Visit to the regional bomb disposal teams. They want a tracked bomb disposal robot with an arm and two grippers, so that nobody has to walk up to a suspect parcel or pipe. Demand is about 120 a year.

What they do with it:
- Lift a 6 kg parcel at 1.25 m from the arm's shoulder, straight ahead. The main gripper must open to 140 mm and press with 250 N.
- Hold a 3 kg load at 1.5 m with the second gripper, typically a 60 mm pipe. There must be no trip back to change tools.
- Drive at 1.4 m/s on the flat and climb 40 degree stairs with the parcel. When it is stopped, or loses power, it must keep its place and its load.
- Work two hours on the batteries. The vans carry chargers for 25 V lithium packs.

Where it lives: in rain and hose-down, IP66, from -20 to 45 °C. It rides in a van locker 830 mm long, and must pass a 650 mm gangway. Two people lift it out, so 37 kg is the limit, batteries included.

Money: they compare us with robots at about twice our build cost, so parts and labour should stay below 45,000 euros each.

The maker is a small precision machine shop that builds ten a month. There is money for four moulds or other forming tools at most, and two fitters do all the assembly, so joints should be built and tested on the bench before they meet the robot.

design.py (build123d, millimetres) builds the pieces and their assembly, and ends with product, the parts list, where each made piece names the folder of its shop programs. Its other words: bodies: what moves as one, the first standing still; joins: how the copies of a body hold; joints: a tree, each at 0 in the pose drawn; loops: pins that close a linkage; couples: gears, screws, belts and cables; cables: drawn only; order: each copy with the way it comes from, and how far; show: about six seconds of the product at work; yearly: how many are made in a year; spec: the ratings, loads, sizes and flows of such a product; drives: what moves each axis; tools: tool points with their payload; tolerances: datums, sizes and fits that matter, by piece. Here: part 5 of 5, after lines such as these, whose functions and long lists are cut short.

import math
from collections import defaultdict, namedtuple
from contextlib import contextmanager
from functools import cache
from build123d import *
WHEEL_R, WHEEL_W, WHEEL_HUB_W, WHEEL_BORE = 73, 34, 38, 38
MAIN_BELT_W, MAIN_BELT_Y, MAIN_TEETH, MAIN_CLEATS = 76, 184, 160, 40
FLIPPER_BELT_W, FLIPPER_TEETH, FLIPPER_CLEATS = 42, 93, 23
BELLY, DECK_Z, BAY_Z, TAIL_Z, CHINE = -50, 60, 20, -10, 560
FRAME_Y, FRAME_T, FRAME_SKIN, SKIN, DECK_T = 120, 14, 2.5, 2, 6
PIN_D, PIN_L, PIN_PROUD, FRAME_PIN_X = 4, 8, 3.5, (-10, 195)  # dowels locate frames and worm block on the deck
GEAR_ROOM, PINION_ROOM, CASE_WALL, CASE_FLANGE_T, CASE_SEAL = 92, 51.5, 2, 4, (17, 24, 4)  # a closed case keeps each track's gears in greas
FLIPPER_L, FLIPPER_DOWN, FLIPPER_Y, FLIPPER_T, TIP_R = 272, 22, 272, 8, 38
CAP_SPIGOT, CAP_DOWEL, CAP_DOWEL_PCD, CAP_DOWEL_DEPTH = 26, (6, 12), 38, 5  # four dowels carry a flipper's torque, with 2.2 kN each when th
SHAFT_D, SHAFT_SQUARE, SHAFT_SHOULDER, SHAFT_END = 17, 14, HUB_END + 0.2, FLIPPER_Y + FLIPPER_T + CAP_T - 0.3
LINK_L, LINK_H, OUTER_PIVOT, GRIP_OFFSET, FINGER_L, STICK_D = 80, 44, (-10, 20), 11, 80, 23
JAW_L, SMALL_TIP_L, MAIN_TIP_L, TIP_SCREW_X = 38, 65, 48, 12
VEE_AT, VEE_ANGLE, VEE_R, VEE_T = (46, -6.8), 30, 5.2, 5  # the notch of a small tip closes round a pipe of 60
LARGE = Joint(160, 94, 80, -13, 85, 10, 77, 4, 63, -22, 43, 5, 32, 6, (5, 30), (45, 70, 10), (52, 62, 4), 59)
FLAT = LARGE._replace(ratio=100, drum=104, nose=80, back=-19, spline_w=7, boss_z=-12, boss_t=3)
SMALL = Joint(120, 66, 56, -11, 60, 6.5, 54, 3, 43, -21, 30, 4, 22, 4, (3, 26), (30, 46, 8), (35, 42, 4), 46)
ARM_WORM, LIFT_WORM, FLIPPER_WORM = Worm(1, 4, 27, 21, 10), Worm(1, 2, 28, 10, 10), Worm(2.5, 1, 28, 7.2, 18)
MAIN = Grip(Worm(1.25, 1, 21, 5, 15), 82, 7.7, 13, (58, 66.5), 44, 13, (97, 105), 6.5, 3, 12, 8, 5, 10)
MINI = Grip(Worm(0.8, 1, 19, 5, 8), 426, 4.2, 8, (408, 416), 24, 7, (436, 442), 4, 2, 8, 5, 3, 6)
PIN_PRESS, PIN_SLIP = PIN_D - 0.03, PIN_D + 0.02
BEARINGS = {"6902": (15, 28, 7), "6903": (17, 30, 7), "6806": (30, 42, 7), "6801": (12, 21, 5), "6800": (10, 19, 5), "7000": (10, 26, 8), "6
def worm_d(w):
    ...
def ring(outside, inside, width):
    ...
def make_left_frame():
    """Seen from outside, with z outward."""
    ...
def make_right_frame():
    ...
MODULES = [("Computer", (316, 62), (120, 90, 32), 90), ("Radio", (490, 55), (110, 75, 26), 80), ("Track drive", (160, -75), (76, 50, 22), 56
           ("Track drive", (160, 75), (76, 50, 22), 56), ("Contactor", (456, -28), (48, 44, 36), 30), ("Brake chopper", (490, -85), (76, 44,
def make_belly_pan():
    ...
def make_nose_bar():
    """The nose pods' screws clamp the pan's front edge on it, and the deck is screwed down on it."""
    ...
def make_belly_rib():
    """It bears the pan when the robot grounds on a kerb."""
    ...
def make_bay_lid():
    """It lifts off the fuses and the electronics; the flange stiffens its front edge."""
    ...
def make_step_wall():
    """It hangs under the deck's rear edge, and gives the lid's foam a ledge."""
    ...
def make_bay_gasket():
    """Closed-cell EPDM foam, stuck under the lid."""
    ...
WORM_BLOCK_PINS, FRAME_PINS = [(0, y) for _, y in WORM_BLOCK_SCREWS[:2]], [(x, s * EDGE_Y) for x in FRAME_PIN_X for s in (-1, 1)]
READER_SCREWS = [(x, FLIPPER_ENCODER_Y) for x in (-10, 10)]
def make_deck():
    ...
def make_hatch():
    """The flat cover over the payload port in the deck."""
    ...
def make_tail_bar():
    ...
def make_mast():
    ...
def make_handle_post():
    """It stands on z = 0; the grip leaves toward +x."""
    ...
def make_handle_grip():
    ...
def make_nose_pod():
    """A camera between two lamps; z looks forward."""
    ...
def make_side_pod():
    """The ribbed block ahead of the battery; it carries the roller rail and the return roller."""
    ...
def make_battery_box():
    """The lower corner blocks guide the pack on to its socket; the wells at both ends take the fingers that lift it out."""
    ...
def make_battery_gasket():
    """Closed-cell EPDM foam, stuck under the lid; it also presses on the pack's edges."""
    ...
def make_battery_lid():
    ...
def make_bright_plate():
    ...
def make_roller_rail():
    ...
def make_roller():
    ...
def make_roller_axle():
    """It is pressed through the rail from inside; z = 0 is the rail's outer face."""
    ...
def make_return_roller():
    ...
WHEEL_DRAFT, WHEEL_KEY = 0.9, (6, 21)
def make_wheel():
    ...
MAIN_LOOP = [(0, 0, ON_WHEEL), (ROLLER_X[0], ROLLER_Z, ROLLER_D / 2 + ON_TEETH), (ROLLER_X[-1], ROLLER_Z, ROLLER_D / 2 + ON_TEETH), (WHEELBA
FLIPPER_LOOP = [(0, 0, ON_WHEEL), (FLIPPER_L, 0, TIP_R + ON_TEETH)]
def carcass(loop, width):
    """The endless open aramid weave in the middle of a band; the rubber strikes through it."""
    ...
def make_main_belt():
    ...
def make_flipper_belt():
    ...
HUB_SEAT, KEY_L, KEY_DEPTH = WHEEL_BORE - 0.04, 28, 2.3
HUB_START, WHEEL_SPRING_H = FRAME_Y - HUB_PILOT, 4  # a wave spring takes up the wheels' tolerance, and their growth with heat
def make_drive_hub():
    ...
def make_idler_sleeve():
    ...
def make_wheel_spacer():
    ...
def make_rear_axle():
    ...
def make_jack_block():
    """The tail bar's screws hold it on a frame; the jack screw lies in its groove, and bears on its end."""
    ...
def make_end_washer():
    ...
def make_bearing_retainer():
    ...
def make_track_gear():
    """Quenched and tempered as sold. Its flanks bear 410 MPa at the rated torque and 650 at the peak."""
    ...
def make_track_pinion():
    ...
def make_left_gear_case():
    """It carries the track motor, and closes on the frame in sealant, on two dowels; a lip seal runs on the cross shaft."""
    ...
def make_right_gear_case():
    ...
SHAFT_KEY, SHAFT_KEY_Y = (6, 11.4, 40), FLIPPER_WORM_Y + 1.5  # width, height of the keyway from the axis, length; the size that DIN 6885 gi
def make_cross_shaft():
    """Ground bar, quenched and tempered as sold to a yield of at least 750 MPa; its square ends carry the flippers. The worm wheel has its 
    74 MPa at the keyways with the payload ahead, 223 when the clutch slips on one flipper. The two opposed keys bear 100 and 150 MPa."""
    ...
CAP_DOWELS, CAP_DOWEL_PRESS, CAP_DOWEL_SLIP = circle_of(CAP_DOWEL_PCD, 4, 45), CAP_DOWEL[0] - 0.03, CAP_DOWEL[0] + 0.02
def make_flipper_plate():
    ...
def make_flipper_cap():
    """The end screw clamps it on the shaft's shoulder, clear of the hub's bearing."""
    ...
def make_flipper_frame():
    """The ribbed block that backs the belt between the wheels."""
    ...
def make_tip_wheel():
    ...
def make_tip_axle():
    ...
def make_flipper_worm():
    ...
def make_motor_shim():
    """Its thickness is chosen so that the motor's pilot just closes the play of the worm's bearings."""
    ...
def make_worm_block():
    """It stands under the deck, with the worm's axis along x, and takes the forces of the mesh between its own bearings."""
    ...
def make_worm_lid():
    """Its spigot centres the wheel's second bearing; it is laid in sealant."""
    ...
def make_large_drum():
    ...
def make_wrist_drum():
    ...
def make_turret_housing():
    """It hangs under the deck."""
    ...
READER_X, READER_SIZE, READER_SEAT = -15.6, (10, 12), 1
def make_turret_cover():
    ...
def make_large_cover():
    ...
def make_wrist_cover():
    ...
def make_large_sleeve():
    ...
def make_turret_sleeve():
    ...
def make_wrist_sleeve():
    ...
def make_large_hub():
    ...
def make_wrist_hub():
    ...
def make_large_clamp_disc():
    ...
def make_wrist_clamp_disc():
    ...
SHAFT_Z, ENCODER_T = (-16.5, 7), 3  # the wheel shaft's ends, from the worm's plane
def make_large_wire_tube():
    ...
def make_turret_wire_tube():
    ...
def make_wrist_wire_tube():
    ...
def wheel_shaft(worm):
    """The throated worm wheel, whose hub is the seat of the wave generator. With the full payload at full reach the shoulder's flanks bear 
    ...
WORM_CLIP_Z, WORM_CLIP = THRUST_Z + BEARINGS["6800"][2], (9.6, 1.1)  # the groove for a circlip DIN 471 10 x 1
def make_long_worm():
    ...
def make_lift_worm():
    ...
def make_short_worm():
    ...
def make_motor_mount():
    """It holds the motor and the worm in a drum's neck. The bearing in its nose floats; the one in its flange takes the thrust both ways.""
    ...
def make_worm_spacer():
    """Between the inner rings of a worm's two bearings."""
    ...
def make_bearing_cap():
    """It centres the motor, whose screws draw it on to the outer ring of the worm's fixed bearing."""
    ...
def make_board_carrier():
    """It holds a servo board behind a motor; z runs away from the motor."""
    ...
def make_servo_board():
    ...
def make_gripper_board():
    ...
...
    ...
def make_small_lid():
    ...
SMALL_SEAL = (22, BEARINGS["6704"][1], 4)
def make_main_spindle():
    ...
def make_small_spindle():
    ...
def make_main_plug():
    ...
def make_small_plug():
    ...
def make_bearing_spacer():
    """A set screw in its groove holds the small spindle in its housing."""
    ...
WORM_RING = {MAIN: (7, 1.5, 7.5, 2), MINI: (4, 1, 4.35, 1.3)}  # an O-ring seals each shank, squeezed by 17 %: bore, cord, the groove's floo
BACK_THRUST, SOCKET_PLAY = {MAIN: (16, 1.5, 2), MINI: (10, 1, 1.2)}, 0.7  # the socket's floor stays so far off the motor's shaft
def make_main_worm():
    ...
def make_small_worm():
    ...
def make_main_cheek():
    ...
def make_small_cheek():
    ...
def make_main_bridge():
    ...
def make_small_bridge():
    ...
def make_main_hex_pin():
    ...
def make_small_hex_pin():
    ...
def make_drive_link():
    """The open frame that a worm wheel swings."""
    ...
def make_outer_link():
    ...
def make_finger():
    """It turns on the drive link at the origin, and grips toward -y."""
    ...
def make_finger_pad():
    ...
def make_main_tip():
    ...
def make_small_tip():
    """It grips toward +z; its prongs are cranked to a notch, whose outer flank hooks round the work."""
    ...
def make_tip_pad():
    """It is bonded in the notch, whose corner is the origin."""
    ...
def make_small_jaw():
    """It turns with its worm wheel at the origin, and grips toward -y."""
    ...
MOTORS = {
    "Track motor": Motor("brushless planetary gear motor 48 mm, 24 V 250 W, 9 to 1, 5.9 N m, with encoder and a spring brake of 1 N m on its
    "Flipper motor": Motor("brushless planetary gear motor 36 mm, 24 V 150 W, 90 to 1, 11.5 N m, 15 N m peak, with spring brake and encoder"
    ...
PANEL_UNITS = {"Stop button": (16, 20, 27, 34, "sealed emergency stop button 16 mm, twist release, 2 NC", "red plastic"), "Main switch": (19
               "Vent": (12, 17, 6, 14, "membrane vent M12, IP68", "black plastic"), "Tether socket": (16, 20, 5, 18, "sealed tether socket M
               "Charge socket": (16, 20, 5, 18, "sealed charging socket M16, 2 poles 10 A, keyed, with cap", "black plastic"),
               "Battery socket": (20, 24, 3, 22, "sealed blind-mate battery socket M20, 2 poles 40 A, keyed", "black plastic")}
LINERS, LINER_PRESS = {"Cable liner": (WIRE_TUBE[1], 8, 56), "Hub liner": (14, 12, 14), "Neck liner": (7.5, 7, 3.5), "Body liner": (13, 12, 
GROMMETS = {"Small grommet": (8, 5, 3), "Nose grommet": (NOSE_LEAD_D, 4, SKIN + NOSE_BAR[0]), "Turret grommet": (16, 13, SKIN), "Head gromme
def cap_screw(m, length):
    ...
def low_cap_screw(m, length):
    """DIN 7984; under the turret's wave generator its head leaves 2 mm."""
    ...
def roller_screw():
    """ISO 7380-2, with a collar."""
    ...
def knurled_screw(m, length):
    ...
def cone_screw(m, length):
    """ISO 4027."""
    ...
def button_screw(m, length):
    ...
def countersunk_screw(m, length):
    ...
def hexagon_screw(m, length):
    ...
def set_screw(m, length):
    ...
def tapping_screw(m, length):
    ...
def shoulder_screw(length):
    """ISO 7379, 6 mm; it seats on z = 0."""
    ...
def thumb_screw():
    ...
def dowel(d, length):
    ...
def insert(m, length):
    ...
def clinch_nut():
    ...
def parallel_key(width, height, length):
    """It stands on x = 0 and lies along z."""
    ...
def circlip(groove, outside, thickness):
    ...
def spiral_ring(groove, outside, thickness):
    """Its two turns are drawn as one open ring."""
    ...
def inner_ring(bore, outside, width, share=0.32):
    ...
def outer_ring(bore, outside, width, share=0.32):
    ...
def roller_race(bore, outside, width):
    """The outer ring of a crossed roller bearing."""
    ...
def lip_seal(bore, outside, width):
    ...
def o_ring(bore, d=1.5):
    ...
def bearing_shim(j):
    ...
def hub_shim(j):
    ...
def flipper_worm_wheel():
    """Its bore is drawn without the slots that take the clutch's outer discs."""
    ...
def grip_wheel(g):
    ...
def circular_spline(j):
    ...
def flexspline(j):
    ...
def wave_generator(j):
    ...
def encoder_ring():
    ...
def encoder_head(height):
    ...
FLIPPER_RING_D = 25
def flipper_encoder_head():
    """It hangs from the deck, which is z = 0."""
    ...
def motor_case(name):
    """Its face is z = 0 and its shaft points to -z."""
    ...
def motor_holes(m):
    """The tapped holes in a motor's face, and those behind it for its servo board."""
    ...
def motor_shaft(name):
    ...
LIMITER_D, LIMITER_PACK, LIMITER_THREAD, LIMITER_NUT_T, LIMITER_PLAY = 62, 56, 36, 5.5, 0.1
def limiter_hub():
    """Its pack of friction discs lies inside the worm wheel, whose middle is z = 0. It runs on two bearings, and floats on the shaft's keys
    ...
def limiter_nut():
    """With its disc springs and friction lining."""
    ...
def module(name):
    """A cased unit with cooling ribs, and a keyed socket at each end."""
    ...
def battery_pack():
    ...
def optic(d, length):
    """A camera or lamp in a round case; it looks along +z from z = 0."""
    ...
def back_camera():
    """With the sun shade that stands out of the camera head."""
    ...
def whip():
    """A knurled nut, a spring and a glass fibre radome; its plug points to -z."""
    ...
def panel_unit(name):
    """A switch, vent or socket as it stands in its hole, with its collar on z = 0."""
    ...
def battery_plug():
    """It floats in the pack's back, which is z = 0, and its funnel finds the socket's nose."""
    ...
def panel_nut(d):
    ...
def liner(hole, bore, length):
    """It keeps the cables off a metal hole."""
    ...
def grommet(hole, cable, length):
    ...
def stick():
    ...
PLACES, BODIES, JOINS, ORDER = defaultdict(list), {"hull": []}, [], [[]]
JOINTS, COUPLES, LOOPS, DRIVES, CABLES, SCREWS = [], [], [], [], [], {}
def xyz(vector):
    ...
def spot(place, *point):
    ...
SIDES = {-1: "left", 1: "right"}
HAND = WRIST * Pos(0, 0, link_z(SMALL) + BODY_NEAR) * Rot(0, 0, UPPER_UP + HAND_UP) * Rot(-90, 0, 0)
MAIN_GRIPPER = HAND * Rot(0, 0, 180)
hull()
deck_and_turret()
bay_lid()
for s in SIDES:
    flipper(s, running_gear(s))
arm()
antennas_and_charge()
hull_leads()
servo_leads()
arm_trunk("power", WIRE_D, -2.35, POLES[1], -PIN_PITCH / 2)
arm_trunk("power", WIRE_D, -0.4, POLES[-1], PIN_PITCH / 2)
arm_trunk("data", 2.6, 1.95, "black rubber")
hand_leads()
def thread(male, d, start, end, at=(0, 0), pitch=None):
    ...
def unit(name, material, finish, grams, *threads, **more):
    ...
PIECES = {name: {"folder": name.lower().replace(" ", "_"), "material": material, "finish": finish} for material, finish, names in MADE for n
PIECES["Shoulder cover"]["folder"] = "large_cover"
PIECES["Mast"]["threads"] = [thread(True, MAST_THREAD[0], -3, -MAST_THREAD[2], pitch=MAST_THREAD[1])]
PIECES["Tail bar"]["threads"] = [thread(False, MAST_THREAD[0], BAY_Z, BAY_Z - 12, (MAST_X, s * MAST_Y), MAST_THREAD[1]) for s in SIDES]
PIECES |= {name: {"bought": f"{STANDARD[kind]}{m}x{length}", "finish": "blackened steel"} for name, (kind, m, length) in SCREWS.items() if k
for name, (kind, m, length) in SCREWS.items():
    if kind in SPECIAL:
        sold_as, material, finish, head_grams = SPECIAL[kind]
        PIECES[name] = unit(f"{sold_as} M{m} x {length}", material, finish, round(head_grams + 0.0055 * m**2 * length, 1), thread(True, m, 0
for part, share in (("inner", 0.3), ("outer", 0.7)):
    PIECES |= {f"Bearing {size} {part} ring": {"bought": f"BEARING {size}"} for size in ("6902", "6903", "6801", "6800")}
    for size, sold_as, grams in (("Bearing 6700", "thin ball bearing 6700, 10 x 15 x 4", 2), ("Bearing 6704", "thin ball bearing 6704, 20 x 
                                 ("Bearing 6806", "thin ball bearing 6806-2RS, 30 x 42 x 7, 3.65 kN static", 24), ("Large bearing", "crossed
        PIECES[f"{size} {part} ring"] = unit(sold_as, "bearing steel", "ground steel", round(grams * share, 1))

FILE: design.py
for size, sold_as, weights in (("Large", "high-torque cup set 25, 160 to 1, 87 N m at 2000 rpm, 140 N m mean, 229 N m repeated peak", (210, 84, 126)), ("Turret", "short cup set 25, 100 to 1, 47 N m", (120, 45, 75)), ("Wrist", "cup set 17, 120 to 1, 24 N m", (75, 30, 45))):
    PIECES |= {f"{size} {part}": unit(f"strain wave reducer, {sold_as}, bores and bolt circles to order", "steel", "steel", grams) for part, grams in zip(("circular spline", "flexspline", "wave generator"), weights)}
for name, m in MOTORS.items():
    shaft_grams = round(0.0058 * m.shaft**2 * (m.reach + 10), 1)
    PIECES[name] = unit(m.sold_as, "steel", "blackened steel", m.grams - shaft_grams, *[thread(False, d, a, b, p) for points, d, a, b in motor_holes(m) for p in points])
    PIECES[name + " shaft"] = unit(m.sold_as, "steel", "steel", shaft_grams)
for name, (d, _, _, _, sold_as, finish) in PANEL_UNITS.items():
    PIECES[name] = unit(sold_as, "PA6", finish, 16, thread(True, d, 0, -12, pitch=1))
    PIECES[name + " nut"] = unit(sold_as, "brass", "nickel", round(0.16 * d, 1), thread(False, d, 0, 3, pitch=1))
# A worm wheel's throat takes a hob of the worm's own size, fed in toward the axis: they come from a gear maker
SLOW_BRONZE, FAST_BRONZE = "aluminium bronze CuAl10Fe5Ni5", "spun tin bronze CuSn12Ni2"
for name, w, bronze, bore, grams in (("Flipper worm wheel", FLIPPER_WORM, SLOW_BRONZE, "slotted bore 56", 185), ("Main wheel", MAIN.worm, SLOW_BRONZE, "hub 12, hexagon bore 8", 58), ("Small wheel", MINI.worm, SLOW_BRONZE, "hub 8, hexagon bore 5", 11),
                                     ("Lift wheel shaft", LIFT_WORM, FAST_BRONZE, "hub 24, bores 21", 48), ("Wheel shaft", ARM_WORM, FAST_BRONZE, "hub 24, bores 21", 50)):
    PIECES[name] = unit(f"throated worm wheel, module {w.module}, {w.teeth} teeth, for a {w.starts}-start worm of {worm_d(w):.1f}, {bronze}, {bore}", "bronze " + bronze.split()[-1], "bronze", grams)
for size, g, grams in (("Main", MAIN, 1.6), ("Small", MINI, 0.4)):
    PIECES[f"{size} thrust bearing"] = unit("plain thrust washer {} x {} x {}, bronze with a PTFE face".format(g.shank, *BACK_THRUST[g]), "bronze", "bronze", grams)
for size, j, grams in (("Large", LARGE, 2.4), ("Wrist", SMALL, 1.5)):
    PIECES[f"{size} shim"] = unit(f"shim ring {j.bearing[1] - 6} x {j.bearing[1]}, steel, graded 0.40 to 0.70 in steps of 0.02", "steel", "steel", grams)
    PIECES[f"{size} hub shim"] = unit(f"shim ring {j.bearing[0]} x {j.seal[0]}, steel, graded 0.40 to 0.70 in steps of 0.02", "steel", "steel", round(0.7 * grams, 1))
for name, sold_as, grams in (("Computer", "embedded computer 12 V 15 W with inertial sensor, CAN and Ethernet switch", 380), ("Radio", "mesh radio 12 V 2 x 2 W", 240),
                             ("Track drive", "brushless servo drive 24 V 15 A, 30 A peak, CAN, with a 24 V safe torque off input that also feeds its brake output", 110),
                             ("Contactor", "sealed two-pole contactor 2 x 50 A, coil 24 V", 150), ("Brake chopper", "two-channel brake chopper with its resistors, on at 31 V, 2 x 200 W for 5 s", 130)):
    gap = next(row[3] for row in MODULES if row[0] == name)
    PIECES[name] = unit(sold_as, "aluminium", "dark grey paint", grams, *[thread(False, 4, 0, 8, (s * gap / 2, 0)) for s in SIDES])
for name, (hole, bore, wall) in GROMMETS.items():
    PIECES[name] = unit(f"rubber cable bush, hole {hole}, bore {bore}, {wall:g} long", "rubber", "black rubber", round(0.001 * (hole**2 - bore**2) * (wall + 3), 1))
for name, (hole, bore, length) in LINERS.items():
    PIECES[name] = unit(f"PTFE sleeve {hole + LINER_PRESS:g} x {bore:g}, {length:g} long", "PTFE", "white plastic", round(0.0017 * ((hole + LINER_PRESS) ** 2 - bore**2) * length, 2))
for size, j in (("Large", LARGE), ("Wrist", SMALL)):
    PIECES[f"{size} dowel"] = unit("hardened dowel pin {} m6 x {}, steel, ISO 8734".format(*j.dowel), "hardened steel, 60 HRC", "ground steel", round(0.00616 * j.dowel[0] ** 2 * j.dowel[1], 1))
SLIP_CLUTCH, THRUST_BEARING = "wet multi-disc friction torque limiter 62 mm, 17 mm bore, set to 165 N m", "needle thrust bearing AXK 0515 with two washers, 5 x 15 x 4"
BATTERY = "lithium-ion pack 25.2 V 15 Ah with protection board, fuse, thermistor and a floating blind-mate plug, 2 poles 40 A"
PIECES |= {
    "Slip clutch": unit(SLIP_CLUTCH, "steel", "blackened steel", 400, thread(True, LIMITER_THREAD, FLIPPER_WORM.face / 2, FLIPPER_WORM.face / 2 + LIMITER_NUT_T, pitch=1)),
    "Slip clutch nut": unit(SLIP_CLUTCH, "steel", "blackened steel", 58, thread(False, LIMITER_THREAD, 0, LIMITER_NUT_T, pitch=1)),
    "Thrust race": unit(THRUST_BEARING, "bearing steel", "ground steel", 2),
    "Thrust washer": unit(THRUST_BEARING, "bearing steel", "ground steel", 1.2),
    "Battery pack": unit(BATTERY, "ABS", "black plastic", 1700),
    "Battery plug": unit(BATTERY, "PA6", "black plastic", 18),
    "Case seal": unit("rotary shaft seal 17 x 24 x 4, NBR", "rubber", "black rubber", 1.5),
    "Large seal": unit("rotary shaft seal 52 x 62 x 4, NBR", "rubber", "black rubber", 6),
    "Wrist seal": unit("rotary shaft seal 35 x 42 x 4, NBR", "rubber", "black rubber", 3),
    "Small seal": unit("rotary shaft seal 22 x 27 x 4, NBR", "rubber", "black rubber", 1),
    "Main worm ring": {"bought": "ORING {}x{}".format(*WORM_RING[MAIN])},
    "Small worm ring": {"bought": "ORING {}x{}".format(*WORM_RING[MINI])},
    "Main carcass": unit("endless open-woven aramid belt 73 x 1, 1580 long, dipped for bonding to rubber", "aramid fabric", "#2e2d2f fabric", 130),
    "Flipper carcass": unit("endless open-woven aramid belt 39 x 1, 920 long, dipped for bonding to rubber", "aramid fabric", "#2e2d2f fabric", 40),
    "Wheel spring": unit("crest-to-crest wave spring 38.4 x 44, stainless, free 6, 200 N at 4, solid 1.1", "stainless spring steel 301", "stainless steel", 3.5),
    "Hatch O-ring": {"bought": "ORING 33x1.5"},
    "Large O-ring": {"bought": "ORING 82x1.5"},
    "Wrist O-ring": {"bought": "ORING 57x1.5"},
    "Encoder ring": unit("magnetic code ring 12 x 20 x 3, two tracks", "steel", "steel", 4),
    "Encoder head": unit("absolute magnetic read head 3.3 V, 17 bit, on an 18.5 mm foot", "PBT-GF30", "black plastic", 3),
    "Flat encoder head": unit("absolute magnetic read head 3.3 V, 17 bit", "PBT-GF30", "black plastic", 2),
    "Flipper encoder ring": unit("magnetic code ring 17 x 25 x 3, two tracks", "steel", "steel", 5),
    "Flipper encoder head": unit("absolute magnetic read head 3.3 V, 17 bit, on a 47 mm flanged foot", "PBT-GF30", "black plastic", 10, *[thread(False, 3, 0, -8, (x, 0)) for x, _ in READER_SCREWS]),
    "Camera": unit("sealed camera 16 mm, 12 V 1 W, balanced video on 1.5 V", "aluminium", "black paint", 12),
    "Back camera": unit("sealed camera 16 mm with shade, 12 V 1 W, balanced video on 1.5 V", "aluminium", "black paint", 14),
    "Zoom camera": unit("sealed zoom camera 26 mm with night vision, 12 V 3 W, balanced video on 1.5 V", "aluminium", "black paint", 60),
    "Lamp": unit("sealed LED lamp 12 mm, 12 V 1 W", "aluminium", "black paint", 5),
    "Whip": unit("whip antenna 368 mm with spring base, 50 ohm, M12 foot", "glass fibre", "#232426 paint", 95, thread(True, 12, 0, -10)),
    "Wheel key": unit("parallel key DIN6885-3 A 6 x 4 x 28, steel C45", "steel C45", "bright steel", 5),
    "Shaft key": unit("parallel key DIN6885 A 6 x 6 x 40, steel C45", "steel C45", "bright steel", 11),
    "Cap dowel": unit("hardened dowel pin {} m6 x {}, stainless, ISO 8734".format(*CAP_DOWEL), "stainless steel 420", "ground steel", 2.6),
    "Worm circlip": unit("shaft circlip DIN 471 10 x 1, groove 9.6 x 1.1", "spring steel", "blackened spring steel", 0.4, flexible=True),
    "Wheel circlip": unit("shaft circlip DIN 471 38 x 1.75, groove 36 x 1.85", "spring steel", "blackened spring steel", 5.6, flexible=True),
    "Spindle circlip": unit("shaft circlip DIN 471 30 x 1.5, groove 28.6 x 1.6", "spring steel", "blackened spring steel", 3.2, flexible=True),
    "Small circlip": unit("shaft circlip 20 x 1.2, two-turn spiral type with no lugs, 23.4 outside, groove 19 x 1.3", "spring steel", "blackened spring steel", 1.3, flexible=True),
    "Roller screw": unit("button screw with collar M5 x 8, ISO 7380-2, stainless", "stainless steel 304", "stainless steel", 2.3, thread(True, 5, 0, -8)),
    "Return roller screw": unit("shoulder screw 6 x 10, M5, ISO 7379, stainless", "stainless steel 304", "stainless steel", 5.9, thread(True, 5, -2.4, -9.5)),
    "Pod screw": unit("button screw M4 x 6, ISO 7380, stainless", "stainless steel 304", "stainless steel", 1.1, thread(True, 4, 0, -6)),
    "Thumb screw": unit("flat thumb screw M5 x 12, head 16 x 4, stainless", "stainless steel 304", "stainless steel", 7.5, thread(True, 5, 0, -12)),
    "Pod insert": {"bought": "INSERT M5x10"},
    "Clinch nut": {"bought": "CLINCH M3"},
    "Long standoff": {"bought": "STANDOFF M3x10"},  # all sizes are the blind kind, closed toward the outside
    "Tall standoff": {"bought": "STANDOFF M3x16"},
    "Deck dowel": {"bought": f"ISO2338 {PIN_D}x{PIN_L}"},
    "Short standoff": {"bought": "STANDOFF M3x6"},
    "Long pin": {"bought": f"ISO2338 5x{LINK_H}"},
    "Short pin": {"bought": f"ISO2338 5x{2 * MAIN.outer}"},
    "Red stick": unit("dummy charge stick 23 x 88, red", "PVC", "#d81f2a plastic", 40, prop=True),
    "Yellow stick": unit("dummy charge stick 23 x 88, yellow", "PVC", "#e0d41e plastic", 40, prop=True),
}


def located(zone, *fits):
    """fits: a diameter, and a point on the axis of each hole or spigot that has it."""
    return {"features": [{"at": xyz(place), "d": round(d, 2), "position": zone} for d, places in fits for place in places]}


# Dowel holes and spigots are held to their places, so that all those of a joint go in at once
CAP_ZONE, FRAME_ZONE = 0.02, 0.04
TOLERANCES = {"Flipper cap": located(CAP_ZONE, (CAP_DOWEL_SLIP, [(x, y, FLIPPER_Y + FLIPPER_T + 2) for x, y in CAP_DOWELS]), (CAP_SPIGOT - 0.04, [(0, 0, FLIPPER_Y + FLIPPER_T - 2)])),
              "Flipper plate": located(CAP_ZONE, (CAP_DOWEL_PRESS, [(x, y, FLIPPER_T - 2) for x, y in CAP_DOWELS]), (CAP_SPIGOT, [(0, 0, FLIPPER_T - 2)])),
              "Deck": located(FRAME_ZONE, (PIN_SLIP, [(x, y, DECK_Z + 2) for x, y in FRAME_PINS])),
              "Left frame": located(FRAME_ZONE, (PIN_PRESS, [(x, DECK_Z - 2, FRAME_T / 2) for x in FRAME_PIN_X])),
              "Right frame": located(FRAME_ZONE, (PIN_PRESS, [(x, DECK_Z - 2, -FRAME_T / 2) for x in FRAME_PIN_X]))}


def copies(name, shape):
    return [place * shape for place in PLACES[name]]


if __name__ == "__main__":
    assembly = Compound(children=[
        *copies("Cross shaft", make_cross_shaft()),  # Cross shaft
        *copies("Left frame", make_left_frame()),  # Left frame
        *copies("Bearing retainer", make_bearing_retainer()),  # Bearing retainer
        *copies("Drive hub", make_drive_hub()),  # Drive hub

        *copies("Track gear", make_track_gear()),  # Track gear
        *copies("Left gear case", make_left_gear_case()),  # Left gear case
        *copies("Right gear case", make_right_gear_case()),  # Right gear case
        *copies("Track pinion", make_track_pinion()),  # Track pinion
        *copies("Side pod", make_side_pod()),  # Side pod
        *copies("Battery box", make_battery_box()),  # Battery box
        *copies("Battery lid", make_battery_lid()),  # Battery lid
        *copies("Bright plate", make_bright_plate()),  # Bright plate
        *copies("Battery gasket", make_battery_gasket()),  # Battery gasket
        *copies("Roller rail", make_roller_rail()),  # Roller rail
        *copies("Right frame", make_right_frame()),  # Right frame
        *copies("Tail bar", make_tail_bar()),  # Tail bar
        *copies("Belly pan", make_belly_pan()),  # Belly pan
        *copies("Power board", make_power_board()),  # Power board
        *copies("Nose pod", make_nose_pod()),  # Nose pod
        *copies("Deck", make_deck()),  # Deck
        *copies("Hatch", make_hatch()),  # Hatch
        *copies("Handle post", make_handle_post()),  # Handle post
        *copies("Turret housing", make_turret_housing()),  # Turret housing
        *copies("Turret sleeve", make_turret_sleeve()),  # Turret sleeve
        *copies("Large hub", make_large_hub()),  # Large hub
        *copies("Large clamp disc", make_large_clamp_disc()),  # Large clamp disc
        *copies("Turret wire tube", make_turret_wire_tube()),  # Turret wire tube
        *copies("Turret bracket", make_turret_bracket()),  # Turret bracket
        *copies("Wheel shaft", wheel_shaft(ARM_WORM)),  # Wheel shaft
        *copies("Motor mount", make_motor_mount()),  # Motor mount
        *copies("Long worm", make_long_worm()),  # Long worm
        *copies("Board carrier", make_board_carrier()),  # Board carrier
        *copies("Servo board", make_servo_board()),  # Servo board
        *copies("Turret cover", make_turret_cover()),  # Turret cover
        *copies("Worm block", make_worm_block()),  # Worm block
        *copies("Flipper worm", make_flipper_worm()),  # Flipper worm
        *copies("Motor shim", make_motor_shim()),  # Motor shim
        *copies("Step wall", make_step_wall()),  # Step wall
        *copies("Handle grip", make_handle_grip()),  # Handle grip
        *copies("Bay lid", make_bay_lid()),  # Bay lid
        *copies("Bay gasket", make_bay_gasket()),  # Bay gasket
        *copies("Rear axle", make_rear_axle()),  # Rear axle
        *copies("Idler sleeve", make_idler_sleeve()),  # Idler sleeve
        *copies("End washer", make_end_washer()),  # End washer
        *copies("Wheel", make_wheel()),  # Wheel
        *copies("Main belt", make_main_belt()),  # Main belt
        *copies("Wheel spacer", make_wheel_spacer()),  # Wheel spacer
        *copies("Roller", make_roller()),  # Roller
        *copies("Return roller", make_return_roller()),  # Return roller
        *copies("Flipper plate", make_flipper_plate()),  # Flipper plate
        *copies("Flipper cap", make_flipper_cap()),  # Flipper cap
        *copies("Flipper frame", make_flipper_frame()),  # Flipper frame
        *copies("Tip axle", make_tip_axle()),  # Tip axle
        *copies("Tip wheel", make_tip_wheel()),  # Tip wheel
        *copies("Flipper belt", make_flipper_belt()),  # Flipper belt
        *copies("Large drum", make_large_drum()),  # Large drum
        *copies("Large sleeve", make_large_sleeve()),  # Large sleeve
        *copies("Large wire tube", make_large_wire_tube()),  # Large wire tube
        *copies("Shoulder cover", make_large_cover()),  # Shoulder cover
        *copies("Lower tube", make_lower_tube()),  # Lower tube
        *copies("Collar", make_collar()),  # Collar
        *copies("Elbow fitting", make_elbow_fitting()),  # Elbow fitting
        *copies("Large cover", make_large_cover()),  # Large cover
        *copies("Upper tube", make_upper_tube()),  # Upper tube
        *copies("Wrist drum", make_wrist_drum()),  # Wrist drum
        *copies("Wrist sleeve", make_wrist_sleeve()),  # Wrist sleeve
        *copies("Wrist hub", make_wrist_hub()),  # Wrist hub
        *copies("Wrist clamp disc", make_wrist_clamp_disc()),  # Wrist clamp disc
        *copies("Wrist wire tube", make_wrist_wire_tube()),  # Wrist wire tube
        *copies("Wrist body", make_wrist_body()),  # Wrist body
        *copies("Short worm", make_short_worm()),  # Short worm
        *copies("Wrist cover", make_wrist_cover()),  # Wrist cover
        *copies("Roll plate", make_roll_plate()),  # Roll plate
        *copies("Main spindle", make_main_spindle()),  # Main spindle
        *copies("Front flange", make_front_flange()),  # Front flange
        *copies("Main plug", make_main_plug()),  # Main plug
        *copies("Main worm", make_main_worm()),  # Main worm
        *copies("Main bridge", make_main_bridge()),  # Main bridge
        *copies("Main cheek", make_main_cheek()),  # Main cheek
        *copies("Drive link", make_drive_link()),  # Drive link
        *copies("Main hex pin", make_main_hex_pin()),  # Main hex pin
        *copies("Outer link", make_outer_link()),  # Outer link
        *copies("Finger", make_finger()),  # Finger
        *copies("Finger pad", make_finger_pad()),  # Finger pad
        *copies("Main tip", make_main_tip()),  # Main tip
        *copies("Tube socket", make_tube_socket()),  # Tube socket
        *copies("Extension tube", make_extension_tube()),  # Extension tube
        *copies("Small collar", make_small_collar()),  # Small collar
        *copies("Small housing", make_small_housing()),  # Small housing
        *copies("Small lid", make_small_lid()),  # Small lid
        *copies("Small spindle", make_small_spindle()),  # Small spindle
        *copies("Bearing spacer", make_bearing_spacer()),  # Bearing spacer
        *copies("Small plug", make_small_plug()),  # Small plug
        *copies("Small worm", make_small_worm()),  # Small worm
        *copies("Small bridge", make_small_bridge()),  # Small bridge
        *copies("Small cheek", make_small_cheek()),  # Small cheek
        *copies("Small jaw", make_small_jaw()),  # Small jaw
        *copies("Small hex pin", make_small_hex_pin()),  # Small hex pin
        *copies("Small tip", make_small_tip()),  # Small tip
        *copies("Camera head", make_camera_head()),  # Camera head
        *copies("Chin", make_chin()),  # Chin
        *copies("Body lid", make_body_lid()),  # Body lid
        *copies("Gripper board", make_gripper_board()),  # Gripper board
        *copies("Mast", make_mast()),  # Mast
        *copies("Worm lid", make_worm_lid()),  # Worm lid
        *copies("Worm spacer", make_worm_spacer()),  # Worm spacer
        *copies("Bearing cap", make_bearing_cap()),  # Bearing cap
        *copies("Roller axle", make_roller_axle()),  # Roller axle
        *copies("Jack block", make_jack_block()),  # Jack block
        *copies("Nose bar", make_nose_bar()),  # Nose bar
        *copies("Belly rib", make_belly_rib()),  # Belly rib
        *copies("Lift wheel shaft", wheel_shaft(LIFT_WORM)),  # Lift wheel shaft
        *copies("Lift worm", make_lift_worm()),  # Lift worm
        *copies("Tip pad", make_tip_pad()),  # Tip pad
        *copies("Body gasket", make_body_gasket()),  # Body gasket
        *copies("Flipper worm wheel", flipper_worm_wheel()),  # Flipper worm wheel
        *copies("Main wheel", grip_wheel(MAIN)),  # Main wheel
        *copies("Small wheel", grip_wheel(MINI)),  # Small wheel
        *copies("Main carcass", carcass(MAIN_LOOP, MAIN_BELT_W)),  # Main carcass
        *copies("Flipper carcass", carcass(FLIPPER_LOOP, FLIPPER_BELT_W)),  # Flipper carcass
        *copies("Battery socket", panel_unit("Battery socket")),  # Battery socket
        *copies("Battery socket nut", panel_nut(20)),  # Battery socket nut
        *copies("Battery plug", battery_plug()),  # Battery plug
        *copies("Charge socket", panel_unit("Charge socket")),  # Charge socket
        *copies("Charge socket nut", panel_nut(16)),  # Charge socket nut
        *copies("Tall standoff", ring(4.2, 3, 16)),  # Tall standoff
        *copies("Deck dowel", dowel(PIN_D, PIN_L)),  # Deck dowel
        *copies("Wheel spring", ring(44, WHEEL_BORE + 0.4, WHEEL_SPRING_H)),  # Wheel spring
        *copies("Large shim", bearing_shim(LARGE)),  # Large shim
        *copies("Wrist shim", bearing_shim(SMALL)),  # Wrist shim
        *copies("Large hub shim", hub_shim(LARGE)),  # Large hub shim
        *copies("Wrist hub shim", hub_shim(SMALL)),  # Wrist hub shim
        *copies("Case seal", lip_seal(*CASE_SEAL)),  # Case seal
        *copies("Cap dowel", dowel(*CAP_DOWEL)),  # Cap dowel
        *copies("Worm circlip", circlip(WORM_CLIP[0], 14.6, 1)),  # Worm circlip
        *copies("Main thrust bearing", ring(BACK_THRUST[MAIN][0], MAIN.shank + 0.1, BACK_THRUST[MAIN][1])),  # Main thrust bearing
        *copies("Small thrust bearing", ring(BACK_THRUST[MINI][0], MINI.shank + 0.1, BACK_THRUST[MINI][1])),  # Small thrust bearing
        *copies("Brake chopper", module("Brake chopper")),  # Brake chopper
        *copies("Bearing 6903 inner ring", inner_ring(*BEARINGS["6903"])),  # Bearing 6903 inner ring
        *copies("Bearing 6903 outer ring", outer_ring(*BEARINGS["6903"])),  # Bearing 6903 outer ring
        *copies("Bearing 6806 inner ring", inner_ring(*BEARINGS["6806"])),  # Bearing 6806 inner ring
        *copies("Bearing 6806 outer ring", outer_ring(*BEARINGS["6806"])),  # Bearing 6806 outer ring
        *copies("Bearing 6800 inner ring", inner_ring(*BEARINGS["6800"])),  # Bearing 6800 inner ring
        *copies("Bearing 6800 outer ring", outer_ring(*BEARINGS["6800"])),  # Bearing 6800 outer ring
        *copies("Small seal", lip_seal(*SMALL_SEAL)),  # Small seal
        *copies("Main worm ring", o_ring(*WORM_RING[MAIN][:2])),  # Main worm ring
        *copies("Small worm ring", o_ring(*WORM_RING[MINI][:2])),  # Small worm ring
        *copies("Shaft key", parallel_key(SHAFT_KEY[0], SHAFT_KEY[0], SHAFT_KEY[2])),  # Shaft key
        *copies("Flipper encoder ring", ring(FLIPPER_RING_D, SHAFT_D + 0.04, ENCODER_T)),  # Flipper encoder ring
        *copies("Slip clutch", limiter_hub()),  # Slip clutch
        *copies("Slip clutch nut", limiter_nut()),  # Slip clutch nut
        *copies("Large seal", lip_seal(*LARGE.seal)),  # Large seal
        *copies("Large bearing inner ring", inner_ring(*LARGE.bearing, 0.48)),  # Large bearing inner ring
        *copies("Large bearing outer ring", roller_race(*LARGE.bearing)),  # Large bearing outer ring
        *copies("Bearing 6902 inner ring", inner_ring(*BEARINGS["6902"])),  # Bearing 6902 inner ring
        *copies("Bearing 6902 outer ring", outer_ring(*BEARINGS["6902"])),  # Bearing 6902 outer ring
        *copies("Track motor", motor_case("Track motor")),  # Track motor
        *copies("Track motor shaft", motor_shaft("Track motor")),  # Track motor shaft
        *copies("Pod insert", insert(5, 10)),  # Pod insert
        *copies("Battery pack", battery_pack()),  # Battery pack
        *copies("Camera", optic(16, 20)),  # Camera
        *copies("Small grommet", grommet(*GROMMETS["Small grommet"])),  # Small grommet
        *copies("Tether socket", panel_unit("Tether socket")),  # Tether socket
        *copies("Tether socket nut", panel_nut(16)),  # Tether socket nut
        *copies("Long standoff", ring(4.2, 3, 10)),  # Long standoff
        *copies("Nose grommet", grommet(*GROMMETS["Nose grommet"])),  # Nose grommet
        *copies("Flipper encoder head", flipper_encoder_head()),  # Flipper encoder head
        *copies("Computer", module("Computer")),  # Computer
        *copies("Radio", module("Radio")),  # Radio
        *copies("Track drive", module("Track drive")),  # Track drive
        *copies("Contactor", module("Contactor")),  # Contactor
        *copies("Lamp", optic(12, 20)),  # Lamp
        *copies("Hatch O-ring", o_ring(33)),  # Hatch O-ring
        *copies("Large dowel", dowel(*LARGE.dowel)),  # Large dowel
        *copies("Hub liner", liner(*LINERS["Hub liner"])),  # Hub liner
        *copies("Turret flexspline", flexspline(FLAT)),  # Turret flexspline
        *copies("Turret circular spline", circular_spline(FLAT)),  # Turret circular spline
        *copies("Bearing 6801 inner ring", inner_ring(*BEARINGS["6801"])),  # Bearing 6801 inner ring
        *copies("Bearing 6801 outer ring", outer_ring(*BEARINGS["6801"])),  # Bearing 6801 outer ring
        *copies("Turret wave generator", wave_generator(FLAT)),  # Turret wave generator
        *copies("Encoder ring", encoder_ring()),  # Encoder ring
        *copies("Cable liner", liner(*LINERS["Cable liner"])),  # Cable liner
        *copies("Short motor", motor_case("Short motor")),  # Short motor
        *copies("Short motor shaft", motor_shaft("Short motor")),  # Short motor shaft
        *copies("Bearing 6700 inner ring", inner_ring(*BEARINGS["6700"])),  # Bearing 6700 inner ring
        *copies("Bearing 6700 outer ring", outer_ring(*BEARINGS["6700"])),  # Bearing 6700 outer ring
        *copies("Flat encoder head", encoder_head(7)),  # Flat encoder head
        *copies("Turret grommet", grommet(*GROMMETS["Turret grommet"])),  # Turret grommet
        *copies("Bearing 7000 inner ring", inner_ring(*BEARINGS["7000"])),  # Bearing 7000 inner ring
        *copies("Bearing 7000 outer ring", outer_ring(*BEARINGS["7000"])),  # Bearing 7000 outer ring
        *copies("Flipper motor", motor_case("Flipper motor")),  # Flipper motor
        *copies("Flipper motor shaft", motor_shaft("Flipper motor")),  # Flipper motor shaft
        *copies("Clinch nut", clinch_nut()),  # Clinch nut
        *copies("Stop button", panel_unit("Stop button")),  # Stop button
        *copies("Stop button nut", panel_nut(16)),  # Stop button nut
        *copies("Main switch", panel_unit("Main switch")),  # Main switch
        *copies("Main switch nut", panel_nut(19)),  # Main switch nut
        *copies("Vent", panel_unit("Vent")),  # Vent
        *copies("Vent nut", panel_nut(12)),  # Vent nut
        *copies("Wheel key", parallel_key(WHEEL_KEY[0], 4, KEY_L)),  # Wheel key
        *copies("Wheel circlip", circlip(36, 44.4, 1.75)),  # Wheel circlip
        *copies("Roller screw", roller_screw()),  # Roller screw
        *copies("Return roller screw", shoulder_screw(10)),  # Return roller screw
        *copies("Large flexspline", flexspline(LARGE)),  # Large flexspline
        *copies("Large circular spline", circular_spline(LARGE)),  # Large circular spline
        *copies("Neck liner", liner(*LINERS["Neck liner"])),  # Neck liner
        *copies("Large wave generator", wave_generator(LARGE)),  # Large wave generator
        *copies("Arm motor", motor_case("Arm motor")),  # Arm motor
        *copies("Arm motor shaft", motor_shaft("Arm motor")),  # Arm motor shaft
        *copies("Large O-ring", o_ring(82)),  # Large O-ring
        *copies("Encoder head", encoder_head(17.5 + READER_SEAT)),  # Encoder head
        *copies("Wrist seal", lip_seal(*SMALL.seal)),  # Wrist seal
        *copies("Wrist bearing inner ring", inner_ring(*SMALL.bearing, 0.48)),  # Wrist bearing inner ring
        *copies("Wrist bearing outer ring", roller_race(*SMALL.bearing)),  # Wrist bearing outer ring
        *copies("Wrist dowel", dowel(*SMALL.dowel)),  # Wrist dowel
        *copies("Wrist flexspline", flexspline(SMALL)),  # Wrist flexspline
        *copies("Wrist circular spline", circular_spline(SMALL)),  # Wrist circular spline
        *copies("Body liner", liner(*LINERS["Body liner"])),  # Body liner
        *copies("Wrist wave generator", wave_generator(SMALL)),  # Wrist wave generator
        *copies("Wrist O-ring", o_ring(57)),  # Wrist O-ring
        *copies("Main roll motor", motor_case("Main roll motor")),  # Main roll motor
        *copies("Main roll motor shaft", motor_shaft("Main roll motor")),  # Main roll motor shaft
        *copies("Main grip motor", motor_case("Main grip motor")),  # Main grip motor
        *copies("Main grip motor shaft", motor_shaft("Main grip motor")),  # Main grip motor shaft
        *copies("Spindle circlip", circlip(28.6, 35.6, 1.5)),  # Spindle circlip
        *copies("Plug liner", liner(*LINERS["Plug liner"])),  # Plug liner
        *copies("Thrust race", ring(15, MAIN.journal, 3)),  # Thrust race
        *copies("Thrust washer", ring(15, MAIN.journal + 0.1, 1)),  # Thrust washer
        *copies("Short pin", dowel(5, 2 * MAIN.outer)),  # Short pin
        *copies("Pod screw", button_screw(4, 6)),  # Pod screw
        *copies("Thumb screw", thumb_screw()),  # Thumb screw
        *copies("Long pin", dowel(5, LINK_H)),  # Long pin
        *copies("Small roll motor", motor_case("Small roll motor")),  # Small roll motor
        *copies("Small roll motor shaft", motor_shaft("Small roll motor")),  # Small roll motor shaft
        *copies("Small grip motor", motor_case("Small grip motor")),  # Small grip motor
        *copies("Small grip motor shaft", motor_shaft("Small grip motor")),  # Small grip motor shaft
        *copies("Bearing 6704 inner ring", inner_ring(*BEARINGS["6704"])),  # Bearing 6704 inner ring
        *copies("Bearing 6704 outer ring", outer_ring(*BEARINGS["6704"])),  # Bearing 6704 outer ring
        *copies("Small circlip", spiral_ring(19, 23.4, 1.2)),  # Small circlip
        *copies("Head grommet", grommet(*GROMMETS["Head grommet"])),  # Head grommet
        *copies("Zoom camera", optic(26, 55)),  # Zoom camera
        *copies("Back camera", back_camera()),  # Back camera
        *copies("Short standoff", ring(4.2, 3, 6)),  # Short standoff
        *copies("Whip", whip()),  # Whip
        *copies("Yellow stick", stick()),  # Yellow stick
        *copies("Red stick", stick()),  # Red stick
        *copies("Button screw M3x10", button_screw(3, 10)),  # Button screw M3x10
        *copies("Button screw M3x12", button_screw(3, 12)),  # Button screw M3x12
        *copies("Button screw M3x25", button_screw(3, 25)),  # Button screw M3x25
        *copies("Button screw M3x5", button_screw(3, 5)),  # Button screw M3x5
        *copies("Button screw M3x6", button_screw(3, 6)),  # Button screw M3x6
        *copies("Button screw M3x8", button_screw(3, 8)),  # Button screw M3x8
        *copies("Button screw M4x10", button_screw(4, 10)),  # Button screw M4x10
        *copies("Button screw M4x16", button_screw(4, 16)),  # Button screw M4x16
        *copies("Button screw M4x25", button_screw(4, 25)),  # Button screw M4x25
        *copies("Button screw M4x30", button_screw(4, 30)),  # Button screw M4x30
        *copies("Button screw M4x8", button_screw(4, 8)),  # Button screw M4x8
        *copies("Cap screw M2.5x20", cap_screw(2.5, 20)),  # Cap screw M2.5x20
        *copies("Cap screw M2x16", cap_screw(2, 16)),  # Cap screw M2x16
        *copies("Cap screw M2x6", cap_screw(2, 6)),  # Cap screw M2x6
        *copies("Cap screw M3x10", cap_screw(3, 10)),  # Cap screw M3x10
        *copies("Cap screw M3x12", cap_screw(3, 12)),  # Cap screw M3x12
        *copies("Cap screw M3x16", cap_screw(3, 16)),  # Cap screw M3x16
        *copies("Cap screw M3x8", cap_screw(3, 8)),  # Cap screw M3x8
        *copies("Cap screw M4x12", cap_screw(4, 12)),  # Cap screw M4x12
        *copies("Cap screw M4x14", cap_screw(4, 14)),  # Cap screw M4x14
        *copies("Cap screw M4x16", cap_screw(4, 16)),  # Cap screw M4x16
        *copies("Cap screw M4x25", cap_screw(4, 25)),  # Cap screw M4x25
        *copies("Cap screw M4x30", cap_screw(4, 30)),  # Cap screw M4x30
        *copies("Cap screw M4x55", cap_screw(4, 55)),  # Cap screw M4x55
        *copies("Cap screw M4x6", cap_screw(4, 6)),  # Cap screw M4x6
        *copies("Cap screw M5x25", cap_screw(5, 25)),  # Cap screw M5x25
        *copies("Cap screw M6x30", cap_screw(6, 30)),  # Cap screw M6x30
        *copies("Cap screw M6x40", cap_screw(6, 40)),  # Cap screw M6x40
        *copies("Cone screw M3x4", cone_screw(3, 4)),  # Cone screw M3x4
        *copies("Cone screw M3x5", cone_screw(3, 5)),  # Cone screw M3x5
        *copies("Countersunk screw M3x10", countersunk_screw(3, 10)),  # Countersunk screw M3x10
        *copies("Countersunk screw M3x12", countersunk_screw(3, 12)),  # Countersunk screw M3x12
        *copies("Countersunk screw M3x6", countersunk_screw(3, 6)),  # Countersunk screw M3x6
        *copies("Countersunk screw M3x8", countersunk_screw(3, 8)),  # Countersunk screw M3x8
        *copies("Countersunk screw M4x10", countersunk_screw(4, 10)),  # Countersunk screw M4x10
        *copies("Countersunk screw M4x12", countersunk_screw(4, 12)),  # Countersunk screw M4x12
        *copies("Countersunk screw M4x16", countersunk_screw(4, 16)),  # Countersunk screw M4x16
        *copies("Countersunk screw M4x30", countersunk_screw(4, 30)),  # Countersunk screw M4x30
        *copies("Countersunk screw M5x12", countersunk_screw(5, 12)),  # Countersunk screw M5x12
        *copies("Hexagon screw M4x16", hexagon_screw(4, 16)),  # Hexagon screw M4x16
        *copies("Knurled screw M3x16", knurled_screw(3, 16)),  # Knurled screw M3x16
        *copies("Low cap screw M6x35", low_cap_screw(6, 35)),  # Low cap screw M6x35
        *copies("Set screw M3x12", set_screw(3, 12)),  # Set screw M3x12
        *copies("Set screw M3x4", set_screw(3, 4)),  # Set screw M3x4
        *copies("Set screw M3x6", set_screw(3, 6)),  # Set screw M3x6
        *copies("Set screw M4x5", set_screw(4, 5)),  # Set screw M4x5
        *copies("Set screw M4x8", set_screw(4, 8)),  # Set screw M4x8
        *copies("Tapping screw M2.9x6.5", tapping_screw(2.9, 6.5)),  # Tapping screw M2.9x6.5
    ])

product = {
    "name": "Tracked bomb disposal robot with two grippers",
    "yearly": 120,
    "pieces": PIECES,
    "bodies": BODIES,
    "joins": JOINS,  # screwed seams without a gasket, and the tubes' spigots, are laid in a flange sealant that stays soft and holds nothing
    "tolerances": TOLERANCES,
    "joints": JOINTS,
    "loops": LOOPS,
    "couples": COUPLES,
    "drives": DRIVES,
    # The full payload is lifted ahead, over the flippers, or astern. To the side the chassis bears 6 kg out to 750 mm, and 1 kg at full reach:
    # the computer weighs the load by the shoulder's current, and stops turret and arm at these limits.
    "tools": [{"on": "Main spindle-1", "at": spot(MAIN_GRIPPER, 240, 0, 0), "payload_kg": 6}, {"on": "Small spindle-1", "at": spot(HAND, MINI.pivot + JAW_L + VEE_AT[0], 0, 0), "payload_kg": 3}],
    # Rails: two 25.2 V packs, each on a socket in its box's floor and a 30 A fuse. They are never joined: each feeds a drive bus of its own, through one pole of the contactor.
    #   Left bus, 25 V, 30 A: the left track drive (20 A fuse, 12 A running), and the arm's power pair (10 A fuse, 1.3 mm2; the computer holds the joints' sum under it),
    #   which runs through the servo boards of turret, shoulder, elbow and wrist to the gripper board. The shoulder takes 6 A with the full payload, and 8 A at its peak.
    #   Right bus, 25 V, 30 A: the right track drive, and the flippers' servo board (10 A fuse, 6.5 A rated, 8.5 A peak).
    #   Each track drive and each servo board drives its motor and brake and reads the encoders; the gripper board drives and reads the four gear motors.
    #   Switched 25 V, from both packs through diodes, 5 A fuse, 4 A, behind the main switch: two converters, the contactor's coil through the stop button's first contact and the computer's watchdog, and the release line.
    #   Release line, 25 V, 1.6 A, through the button's second contact and a switch of the watchdog's own: it alone feeds all seven brakes, and enables the track drives and the servo boards' bridges.
    #   It reaches each track drive by a lead, and the servo boards by the data cable's seventh core; the computer reads it at its watchdog plug.
    #   A stop drops the line and both buses, so the brakes close whatever the motors feed back; the watchdog stays open until the operator arms the robot again.
    #   The brake chopper holds each bus under 31 V meanwhile, and when the packs are full: going down stairs gives 45 W a bus.
    #   The boards' logic and the video switch then run on from the data cable's 12 V.
    #   Charging, 29.8 V, 4 A: from the socket at the tail through a 7.5 A fuse, and a diode to each pack.
    #   12 V, 3 A: the computer, and from it the cameras, lamps and the arm's data cable (12 V, CAN, video). 12 V, 3 A: the radio, with a coaxial cable to each whip.
    # The hull is closed: computer, radio and track drives are screwed flat on the belly pan, which takes their heat to the air; the motors' goes into frames and tubes.
    "cables": CABLES,
    "order": ORDER[0],
    "show": [
        {"move": {"shoulder": 45, "elbow": -15, "wrist": -20, "left track": 180, "right track": 180}, "seconds": 1.5},
        {"move": {"turret": 35, "main roll": 90}, "seconds": 1},
        {"move": {"main jaws": 55}, "seconds": 0.7},
        {"move": {"shoulder": 15, "elbow": 10, "wrist": 160, "turret": -20, "main jaws": 0, "main roll": 0}, "seconds": 1.5},
        {"move": {"small roll": 90, "small jaws": 30, "flippers": 70}, "seconds": 0.8},
        {"move": {"turret": 0, "shoulder": 0, "elbow": 0, "wrist": 0, "small roll": 0, "small jaws": 0, "flippers": 0}, "seconds": 1.5},
    ],
    "spec": {"grams": 37000, "volts": 25, "ip": 66, "run_hours": 2},
}
